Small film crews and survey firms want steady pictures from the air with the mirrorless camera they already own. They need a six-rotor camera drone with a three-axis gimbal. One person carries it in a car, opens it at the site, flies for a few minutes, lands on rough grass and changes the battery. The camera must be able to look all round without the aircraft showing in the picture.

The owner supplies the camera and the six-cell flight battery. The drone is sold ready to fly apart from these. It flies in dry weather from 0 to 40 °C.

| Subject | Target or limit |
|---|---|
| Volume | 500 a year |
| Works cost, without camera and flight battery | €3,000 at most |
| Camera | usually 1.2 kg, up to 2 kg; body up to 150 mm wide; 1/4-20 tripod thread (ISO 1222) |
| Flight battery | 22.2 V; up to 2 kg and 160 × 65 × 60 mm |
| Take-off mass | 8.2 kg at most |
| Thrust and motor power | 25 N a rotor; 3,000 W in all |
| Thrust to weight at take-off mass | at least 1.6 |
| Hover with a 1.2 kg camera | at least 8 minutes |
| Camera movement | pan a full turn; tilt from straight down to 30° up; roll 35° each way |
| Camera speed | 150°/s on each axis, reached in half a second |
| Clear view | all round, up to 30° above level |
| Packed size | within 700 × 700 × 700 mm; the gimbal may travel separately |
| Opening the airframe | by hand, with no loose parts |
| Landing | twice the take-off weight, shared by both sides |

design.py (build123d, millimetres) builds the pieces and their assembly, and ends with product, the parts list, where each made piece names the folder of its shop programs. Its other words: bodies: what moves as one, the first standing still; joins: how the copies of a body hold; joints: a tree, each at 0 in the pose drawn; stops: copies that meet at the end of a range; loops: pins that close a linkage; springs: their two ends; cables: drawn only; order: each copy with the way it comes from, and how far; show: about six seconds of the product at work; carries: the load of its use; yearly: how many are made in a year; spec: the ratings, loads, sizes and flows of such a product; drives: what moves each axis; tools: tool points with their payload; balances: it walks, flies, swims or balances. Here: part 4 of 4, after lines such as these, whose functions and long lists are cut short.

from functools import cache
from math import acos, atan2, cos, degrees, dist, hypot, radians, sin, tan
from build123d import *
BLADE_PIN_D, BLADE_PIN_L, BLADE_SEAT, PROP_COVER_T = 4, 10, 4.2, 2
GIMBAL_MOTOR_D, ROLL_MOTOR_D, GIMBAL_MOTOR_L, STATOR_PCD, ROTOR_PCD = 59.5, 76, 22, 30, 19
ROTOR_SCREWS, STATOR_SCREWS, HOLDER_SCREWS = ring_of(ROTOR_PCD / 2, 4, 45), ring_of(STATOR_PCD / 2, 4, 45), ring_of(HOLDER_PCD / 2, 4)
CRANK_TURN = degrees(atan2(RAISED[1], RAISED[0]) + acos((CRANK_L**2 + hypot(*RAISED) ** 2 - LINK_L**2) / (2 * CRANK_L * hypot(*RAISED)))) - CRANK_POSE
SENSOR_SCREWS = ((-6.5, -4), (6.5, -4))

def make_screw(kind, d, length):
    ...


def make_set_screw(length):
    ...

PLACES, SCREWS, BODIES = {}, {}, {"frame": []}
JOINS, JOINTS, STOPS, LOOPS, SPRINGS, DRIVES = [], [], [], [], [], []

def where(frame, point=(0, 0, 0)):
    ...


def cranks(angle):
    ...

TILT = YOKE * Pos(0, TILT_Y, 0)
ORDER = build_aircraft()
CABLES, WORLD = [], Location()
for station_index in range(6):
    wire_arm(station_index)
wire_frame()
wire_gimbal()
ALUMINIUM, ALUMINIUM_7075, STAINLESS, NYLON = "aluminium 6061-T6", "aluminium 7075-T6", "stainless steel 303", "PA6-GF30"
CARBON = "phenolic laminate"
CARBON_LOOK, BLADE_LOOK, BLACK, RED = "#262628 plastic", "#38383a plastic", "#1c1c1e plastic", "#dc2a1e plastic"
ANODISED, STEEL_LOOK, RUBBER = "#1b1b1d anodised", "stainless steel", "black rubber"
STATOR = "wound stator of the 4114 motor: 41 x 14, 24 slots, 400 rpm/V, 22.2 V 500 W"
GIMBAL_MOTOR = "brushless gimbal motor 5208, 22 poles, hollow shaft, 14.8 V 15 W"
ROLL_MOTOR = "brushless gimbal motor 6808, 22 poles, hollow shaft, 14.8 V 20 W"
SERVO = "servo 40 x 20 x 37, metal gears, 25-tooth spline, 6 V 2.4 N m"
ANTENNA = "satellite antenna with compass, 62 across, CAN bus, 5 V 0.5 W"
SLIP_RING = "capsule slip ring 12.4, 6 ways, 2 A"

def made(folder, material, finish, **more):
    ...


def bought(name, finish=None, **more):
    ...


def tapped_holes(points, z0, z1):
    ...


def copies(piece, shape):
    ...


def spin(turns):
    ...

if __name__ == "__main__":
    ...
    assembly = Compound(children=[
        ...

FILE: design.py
        *copies("Set screw M3x4", make_set_screw(4)),  # Set screw M3x4
        *copies("Button screw M2.5x10", make_screw("ISO7380", 2.5, 10)),  # Button screw M2.5x10
        *copies("Button screw M2.5x14", make_screw("ISO7380", 2.5, 14)),  # Button screw M2.5x14
        *copies("Button screw M2.5x25", make_screw("ISO7380", 2.5, 25)),  # Button screw M2.5x25
        *copies("Button screw M2.5x5", make_screw("ISO7380", 2.5, 5)),  # Button screw M2.5x5
        *copies("Button screw M2.5x6", make_screw("ISO7380", 2.5, 6)),  # Button screw M2.5x6
        *copies("Button screw M2.5x8", make_screw("ISO7380", 2.5, 8)),  # Button screw M2.5x8
        *copies("Button screw M3x10", make_screw("ISO7380", 3, 10)),  # Button screw M3x10
        *copies("Button screw M3x35", make_screw("ISO7380", 3, 35)),  # Button screw M3x35
        *copies("Button screw M3x6", make_screw("ISO7380", 3, 6)),  # Button screw M3x6
        *copies("Button screw M3x8", make_screw("ISO7380", 3, 8)),  # Button screw M3x8
        *copies("Cap screw M2.5x10", make_screw("ISO4762", 2.5, 10)),  # Cap screw M2.5x10
        *copies("Cap screw M2.5x40", make_screw("ISO4762", 2.5, 40)),  # Cap screw M2.5x40
        *copies("Cap screw M3x10", make_screw("ISO4762", 3, 10)),  # Cap screw M3x10
        *copies("Cap screw M3x12", make_screw("ISO4762", 3, 12)),  # Cap screw M3x12
        *copies("Cap screw M3x18", make_screw("ISO4762", 3, 18)),  # Cap screw M3x18
        *copies("Cap screw M3x25", make_screw("ISO4762", 3, 25)),  # Cap screw M3x25
        *copies("Cap screw M3x35", make_screw("ISO4762", 3, 35)),  # Cap screw M3x35
        *copies("Cap screw M3x45", make_screw("ISO4762", 3, 45)),  # Cap screw M3x45
        *copies("Cap screw M3x6", make_screw("ISO4762", 3, 6)),  # Cap screw M3x6
        *copies("Cap screw M3x8", make_screw("ISO4762", 3, 8)),  # Cap screw M3x8
        *copies("Tapping screw 2.2x9.5", make_screw("TAPPING", 2.2, 9.5)),  # Tapping screw 2.2x9.5
        *copies("Tapping screw 2.9x10", make_screw("TAPPING", 2.9, 10)),  # Tapping screw 2.9x10
    ])

product = {
    "name": "Hexacopter camera drone with gimbal",
    "yearly": 500,
    "pieces": {
        "Bottom board": made("bottom_board", "FR4", BLACK),
        "Top board": made("top_board", CARBON, CARBON_LOOK),
        "Top cover": made("top_cover", CARBON, CARBON_LOOK),
        "Pillar": made("pillar", ALUMINIUM, ANODISED),
        "Hinge shaft": made("hinge_shaft", STAINLESS, STEEL_LOOK),
        "Right bracket": made("right_bracket", NYLON, BLACK),
        "Left bracket": made("left_bracket", NYLON, BLACK),
        "Lock knob": made("lock_knob", NYLON, RED),
        "Lock retainer": made("lock_retainer", NYLON, RED),
        "Mast holder": made("mast_holder", ALUMINIUM, ANODISED),
        "Mast": made("mast", ALUMINIUM_7075, "aluminium"),
        "Main lead grommet": made("main_lead_grommet", "rubber EPDM", RUBBER),
        "Terminal cap": made("terminal_cap", "silicone", RUBBER),
        "Gear tie": made("gear_tie", CARBON, CARBON_LOOK),

        "Leg shaft": made("leg_shaft", STAINLESS, STEEL_LOOK),
        "Antenna seat": made("antenna_seat", ALUMINIUM, "aluminium"),
        "Red arm root": made("arm_root", NYLON, RED),
        "Red motor housing": made("motor_housing", NYLON, RED),
        "Red propeller cover": made("propeller_cover", NYLON, RED),
        "Black arm root": made("arm_root", NYLON, BLACK),
        "Black motor housing": made("motor_housing", NYLON, BLACK),
        "Black propeller cover": made("propeller_cover", NYLON, BLACK),
        "CCW arm tube": made("ccw_arm_tube", CARBON, CARBON_LOOK),
        "CW arm tube": made("cw_arm_tube", CARBON, CARBON_LOOK),
        "Motor board": made("motor_board", CARBON, CARBON_LOOK),
        "Damper sleeve": made("damper_sleeve", ALUMINIUM, ANODISED),
        "Heat sink": made("heat_sink", "aluminium A380", "black paint"),
        "Thermal pad": made("thermal_pad", "silicone", "grey rubber"),
        "Speed controller": made("speed_controller", "FR4", BLACK),
        "Controller cover": made("controller_cover", NYLON, "#5a5a5a plastic"),
        "Lamp lens": made("lamp_lens", "PC", "#6a6a6a plastic"),
        "Motor base": made("motor_base", ALUMINIUM, ANODISED),
        "Motor shaft": made("motor_shaft", "stainless steel 420", STEEL_LOOK),
        "Motor bell": made("motor_bell", ALUMINIUM, ANODISED),
        "CCW blade": made("ccw_blade", NYLON, BLADE_LOOK),
        "CW blade": made("cw_blade", NYLON, BLADE_LOOK),
        "Gear base": made("gear_base", ALUMINIUM, ANODISED),
        "Front gear plate": made("front_gear_plate", CARBON, CARBON_LOOK),
        "Rear gear plate": made("rear_gear_plate", CARBON, CARBON_LOOK),
        "Leg seat": made("leg_seat", ALUMINIUM, ANODISED),
        "Pivot sleeve": made("pivot_sleeve", "acetal (POM)", BLACK),
        "Crank shaft": made("crank_shaft", STAINLESS, STEEL_LOOK),
        "Crank": made("crank", ALUMINIUM_7075, ANODISED),
        "Link": made("link", ALUMINIUM_7075, ANODISED),
        "Link pin": made("link_pin", "stainless steel 420", STEEL_LOOK),
        "Spring stud": made("spring_stud", STAINLESS, STEEL_LOOK),
        "Leg tube": made("leg_tube", CARBON, CARBON_LOOK),
        "Skid": made("skid", CARBON, CARBON_LOOK),
        "Skid tee": made("skid_tee", NYLON, BLACK),
        "Skid buffer": made("skid_buffer", "silicone", RUBBER),
        "Spring collar": made("spring_collar", NYLON, BLACK),
        "Gear board": made("gear_board", "FR4", "green plastic"),
        "Gear board cover": made("gear_board_cover", "ABS", BLACK),
        "Upper rail": made("upper_rail", CARBON, CARBON_LOOK),
        "Lower rail": made("lower_rail", CARBON, CARBON_LOOK),
        "Upper bridge": made("upper_bridge", ALUMINIUM, ANODISED),
        "Lower bridge": made("lower_bridge", ALUMINIUM, ANODISED),
        "Hanger": made("hanger", NYLON, BLACK),
        "Damper seat": made("damper_seat", CARBON, CARBON_LOOK),
        "Damper plate": made("damper_plate", CARBON, CARBON_LOOK),
        "Saddle": made("saddle", NYLON, BLACK),
        "Battery tray": made("battery_tray", CARBON, CARBON_LOOK),
        "Grip strip": made("grip_strip", "rubber EPDM", "dark grey rubber"),
        "Gimbal bracket": made("gimbal_bracket", NYLON, BLACK),
        "Top mount": made("top_mount", CARBON, CARBON_LOOK),
        "Motor hub": made("motor_hub", ALUMINIUM, ANODISED),
        "Tilt hub": made("tilt_hub", ALUMINIUM, ANODISED),
        "Hub collar": made("hub_collar", ALUMINIUM, ANODISED),
        "Bearing holder": made("bearing_holder", ALUMINIUM, ANODISED),
        "Cage spacer": made("cage_spacer", ALUMINIUM, ANODISED),
        "Post spacer": made("post_spacer", ALUMINIUM, ANODISED),
        "Pan arm": made("pan_arm", ALUMINIUM, ANODISED),
        "Post": made("post", ALUMINIUM, ANODISED),
        "Yoke": made("yoke", ALUMINIUM, ANODISED),
        "Tube clamp": made("tube_clamp", ALUMINIUM, ANODISED),
        "Tilt bearing plate": made("tilt_bearing_plate", ALUMINIUM, ANODISED),
        "Idler spool": made("idler_spool", ALUMINIUM, ANODISED),
        "Idler holder": made("idler_holder", ALUMINIUM, ANODISED),
        "Slider": made("slider", ALUMINIUM, ANODISED),
        "Upright": made("upright", ALUMINIUM, ANODISED),
        "Camera clamp": made("camera_clamp", ALUMINIUM, ANODISED),
        "Camera base": made("camera_base", ALUMINIUM, ANODISED),
        "Plate jaw": made("plate_jaw", ALUMINIUM, ANODISED),
        "Camera plate": made("camera_plate", ALUMINIUM, ANODISED),
        "Pan cage plate": made("pan_cage_plate", CARBON, CARBON_LOOK),
        "Roll front plate": made("roll_front_plate", CARBON, CARBON_LOOK),
        "Roll rear plate": made("roll_rear_plate", CARBON, CARBON_LOOK),
        "Roll adapter": made("roll_adapter", CARBON, CARBON_LOOK),
        "Yoke tube": made("yoke_tube", CARBON, CARBON_LOOK),
        "Tilt motor plate": made("tilt_motor_plate", CARBON, CARBON_LOOK),
        "Slider strap": made("slider_strap", CARBON, CARBON_LOOK),
        "Cross tube": made("cross_tube", CARBON, CARBON_LOOK),
        "Camera pad": made("camera_pad", "rubber EPDM", "dark grey rubber"),
        "Foam pad": made("foam_pad", "foam", RUBBER),
        "Foam tape": made("foam_tape", "foam", RUBBER),
        "Stator core": bought(STATOR, "steel", grams=62),
        "Stator winding": bought(STATOR, "copper", grams=24),
        "Magnet ring": bought("rotor ring of the 4114 motor: 22 neodymium magnets in a steel yoke 46 x 18", "#303034 paint", grams=32),
        "Bearing 684 outer": bought("BEARING 684"),
        "Bearing 684 inner": bought("BEARING 684"),
        "Bearing 688 outer": bought("BEARING 688"),
        "Bearing 688 inner": bought("BEARING 688"),
        "Bearing 6805 outer": bought("BEARING 6805"),
        "Bearing 6805 inner": bought("BEARING 6805"),
        "Gimbal motor stator": bought(GIMBAL_MOTOR, ANODISED, grams=110, threads=tapped_holes(STATOR_SCREWS, 0, 5)),
        "Gimbal motor rotor": bought(GIMBAL_MOTOR, ANODISED, grams=70, threads=tapped_holes(ROTOR_SCREWS, GIMBAL_MOTOR_L, 16.5)),
        "Roll motor stator": bought(ROLL_MOTOR, ANODISED, grams=165, threads=tapped_holes(STATOR_SCREWS, 0, 5)),
        "Roll motor rotor": bought(ROLL_MOTOR, ANODISED, grams=105, threads=tapped_holes(ROTOR_SCREWS, GIMBAL_MOTOR_L, 16.5)),
        "Servo case": bought(SERVO, "aluminium", grams=62),
        "Servo output": bought(SERVO, "brass", grams=2, threads=tapped_holes([(0, 0)], 14.5, 4.5)),
        "Slip ring case": bought(SLIP_RING, BLACK, grams=8),
        "Slip ring rotor": bought(SLIP_RING, BLACK, grams=2),
        "Leg spring": bought("tension spring 0.8 x 7, 30 long unloaded, with hook and wire tail", STEEL_LOOK, material="stainless spring steel 301", grams=5),
        "Flight controller": bought("flight controller with 2.4 GHz receiver, 54 x 39 x 15, 5 V 3 W", "#e6e6ea paint", grams=76),
        "Inertial unit": bought("inertial unit with barometer, CAN bus, 5 V 1 W", "aluminium", grams=60),
        "Power module": bought("power module, 22.2 V in, 5 V 3 A out, CAN bus", BLACK, grams=26),
        "Status lamp": bought("status lamp module, CAN bus, 5 V 1 W", "dark grey plastic", grams=14),
        "Antenna base": bought(ANTENNA, "aluminium", grams=30),
        "Antenna dome": bought(ANTENNA, BLACK, grams=12),
        "Video sender": bought("video sender 5.8 GHz with whip antenna, 22.2 V 3 W", BLACK, grams=28),
        "Gimbal controller": bought("three-axis brushless gimbal controller, 32 bit, in its case, 14.8 V, 1.5 A a motor", BLACK, grams=45),
        "Camera sensor": bought("inertial sensor in its case, I2C, 5 V 0.1 W", BLACK, grams=6, threads=[{"male": False, "d": 3, "pitch": 0.5, "from": [x, 0, z], "to": [x, 7, z]} for x, z in SENSOR_SCREWS]),
        "Home sensor": bought("Hall sensor, switching, in a case 7 x 8 x 8, 5 V 0.03 W", BLACK, grams=1),
        "Home magnet": bought("MAGNET 6x3"),
        "Gimbal battery": bought("lithium polymer pack 14.8 V 1300 mAh with protection and thermistor", "#1d4f94 plastic", grams=140),
        "Battery strap": bought("hook-and-loop strap 16 wide", BLACK, material="fabric", grams=3),
        "Pack strap": bought("hook-and-loop strap 20 x 350 with buckle", BLACK, material="fabric", grams=5),
        "Rocker switch": bought("miniature rocker switch 10 x 15, 6 A", BLACK, grams=3),
        "Accessory plug": bought("XT60 plug, 30 A", "#f0c000 plastic", grams=4),
        "Main plug": bought("spark-suppressing 7 mm bullet plug, male, 150 A", RED, grams=12),
        "Main socket": bought("7 mm bullet socket, female, 150 A", BLACK, grams=10),
        "Bus plug": bought("CAN bus plug pair, 4 ways, 2 A", "dark grey plastic", grams=3),
        "Gimbal plug": bought("XT30 plug pair in shrink sleeve, 15 A", BLACK, grams=3),
        "Mount plug": bought("keyed plug pair with latch, 6 ways, 2 A", BLACK, grams=2),
        "Servo plug": bought("servo plug pair, 3 ways, 3 A", BLACK, grams=1),
        "Lead sleeve": bought("strain relief sleeve for a 21 mm hole, three cores", RUBBER, material="rubber EPDM", grams=1.5),
        "Phase sleeve": bought("silicone sleeve 6 x 12, three cores", RUBBER, material="silicone", grams=0.3),
        "Camera screw": bought("camera screw 1/4-20", STEEL_LOOK, grams=5),
        "Blade screw": bought("low-head shoulder screw 4 x 10, M3 x 5, class 12.9, with locking patch", "blackened steel", material="alloy steel 42CrMo4", grams=1.6,
                              threads=[{"male": True, "d": 3, "pitch": 0.5, "from": [0, 0, -BLADE_PIN_L], "to": [0, 0, -BLADE_PIN_L - 5]}]),
        "Damper": bought("gimbal damper ball 17 x 11 for 8 mm holes", "grey rubber", material="silicone", grams=2),
        "Damper pin": bought("anti-drop pin for damper balls", "white plastic", material="PA6", grams=0.3),
        "Grommet": bought("grommet 4 x 5.6 x 2", RUBBER, material="rubber NR", grams=0.2),
        "Rail cap": bought("end cap for 12 mm tube", RUBBER, material="rubber EPDM", grams=1),
        "Tube tie": bought("cable tie 2.5 x 150", BLACK, material="PA6", grams=0.4),
        "Arm plug": bought("XT60 plug pair, 2 ways, 30 A, 60 A peak", "#f0c000 plastic", grams=6),
        "Cable tie": bought("cable tie 2.5", BLACK, material="PA6", grams=0.2),
        "Blind rivet": bought("blind rivet 3.2 x 6", "aluminium", material="aluminium 5052-H32", grams=0.2),
        "Board spacer": bought("nylon spacer 2.7 x 5 x 3", BLACK, material="PA6", grams=0.1),
        "Shaft clip": bought("DIN6799 3.2"),
        "Screw clip": bought("DIN6799 5"),
        "Wave washer": bought("wave washer 9 x 11.8 x 0.2, crest to crest, 5 turns of 3.5 waves with flat ends, 3.3 high unloaded, 18 N at 2.4", STEEL_LOOK,
                              material="stainless spring steel 301", grams=0.5),
        "Blade washer": bought("nylon washer 4.1 x 8 x 0.5", "white plastic", material="PA6", grams=0.02),
        "Washer M3": bought("ISO7089 M3"),
        "Lock nut M3": bought("ISO10511 M3"),
        "Lock nut M2.5": bought("ISO10511 M2.5"),
        "Press nut M3": bought("CLINCH M3"),
        "Insert M3": bought("INSERT M3x6"),
        "Set screw M3x4": bought("ISO4026 M3x4"),
        **SCREWS,
    },
    "bodies": BODIES,
    "joins": JOINS,
    "joints": sorted(JOINTS, key=lambda joint: (joint["on"] != "frame", joint["on"].startswith(("rotor", "yoke")))),
    "stops": STOPS,
    "loops": LOOPS,
    "springs": SPRINGS,
    "drives": DRIVES,
    "tools": [{"on": "Camera plate-1", "at": where(TILT), "payload_kg": 2}],
    "carries": [{"on": ["Camera pad-1"], "newtons": 20}, {"on": ["Battery tray-1"], "newtons": 20}],
    "balances": True,
    "cables": CABLES,
    "order": ORDER,
    "show": [
        {"move": spin(2), "seconds": 1, "steady": True},
        {"move": {**spin(5), **cranks(round(CRANK_TURN))}, "seconds": 1.5, "steady": True},
        {"move": {**spin(8), "pan": 70, "tilt": 60}, "seconds": 1.5, "steady": True},
        {"move": {**spin(11), "pan": -60, "roll": 25, "tilt": -20}, "seconds": 1.5, "steady": True},
        {"move": {**spin(13), "pan": 0, "roll": 0, "tilt": 0}, "seconds": 1, "steady": True},
        {"move": {**spin(15), **cranks(0)}, "seconds": 1, "steady": True},
    ],
    # Gimbal and tray each bear 2 kg, but the take-off mass is 8.2 kg at most: camera and pack together may weigh 2.55 kg.
    "spec": {"grams": 5450, "volts": 22.2, "watts": 3000,
             "loads": [{"on": "Motor bell-1", "newtons": 25, "way": [0, 0, 1]}]},
}
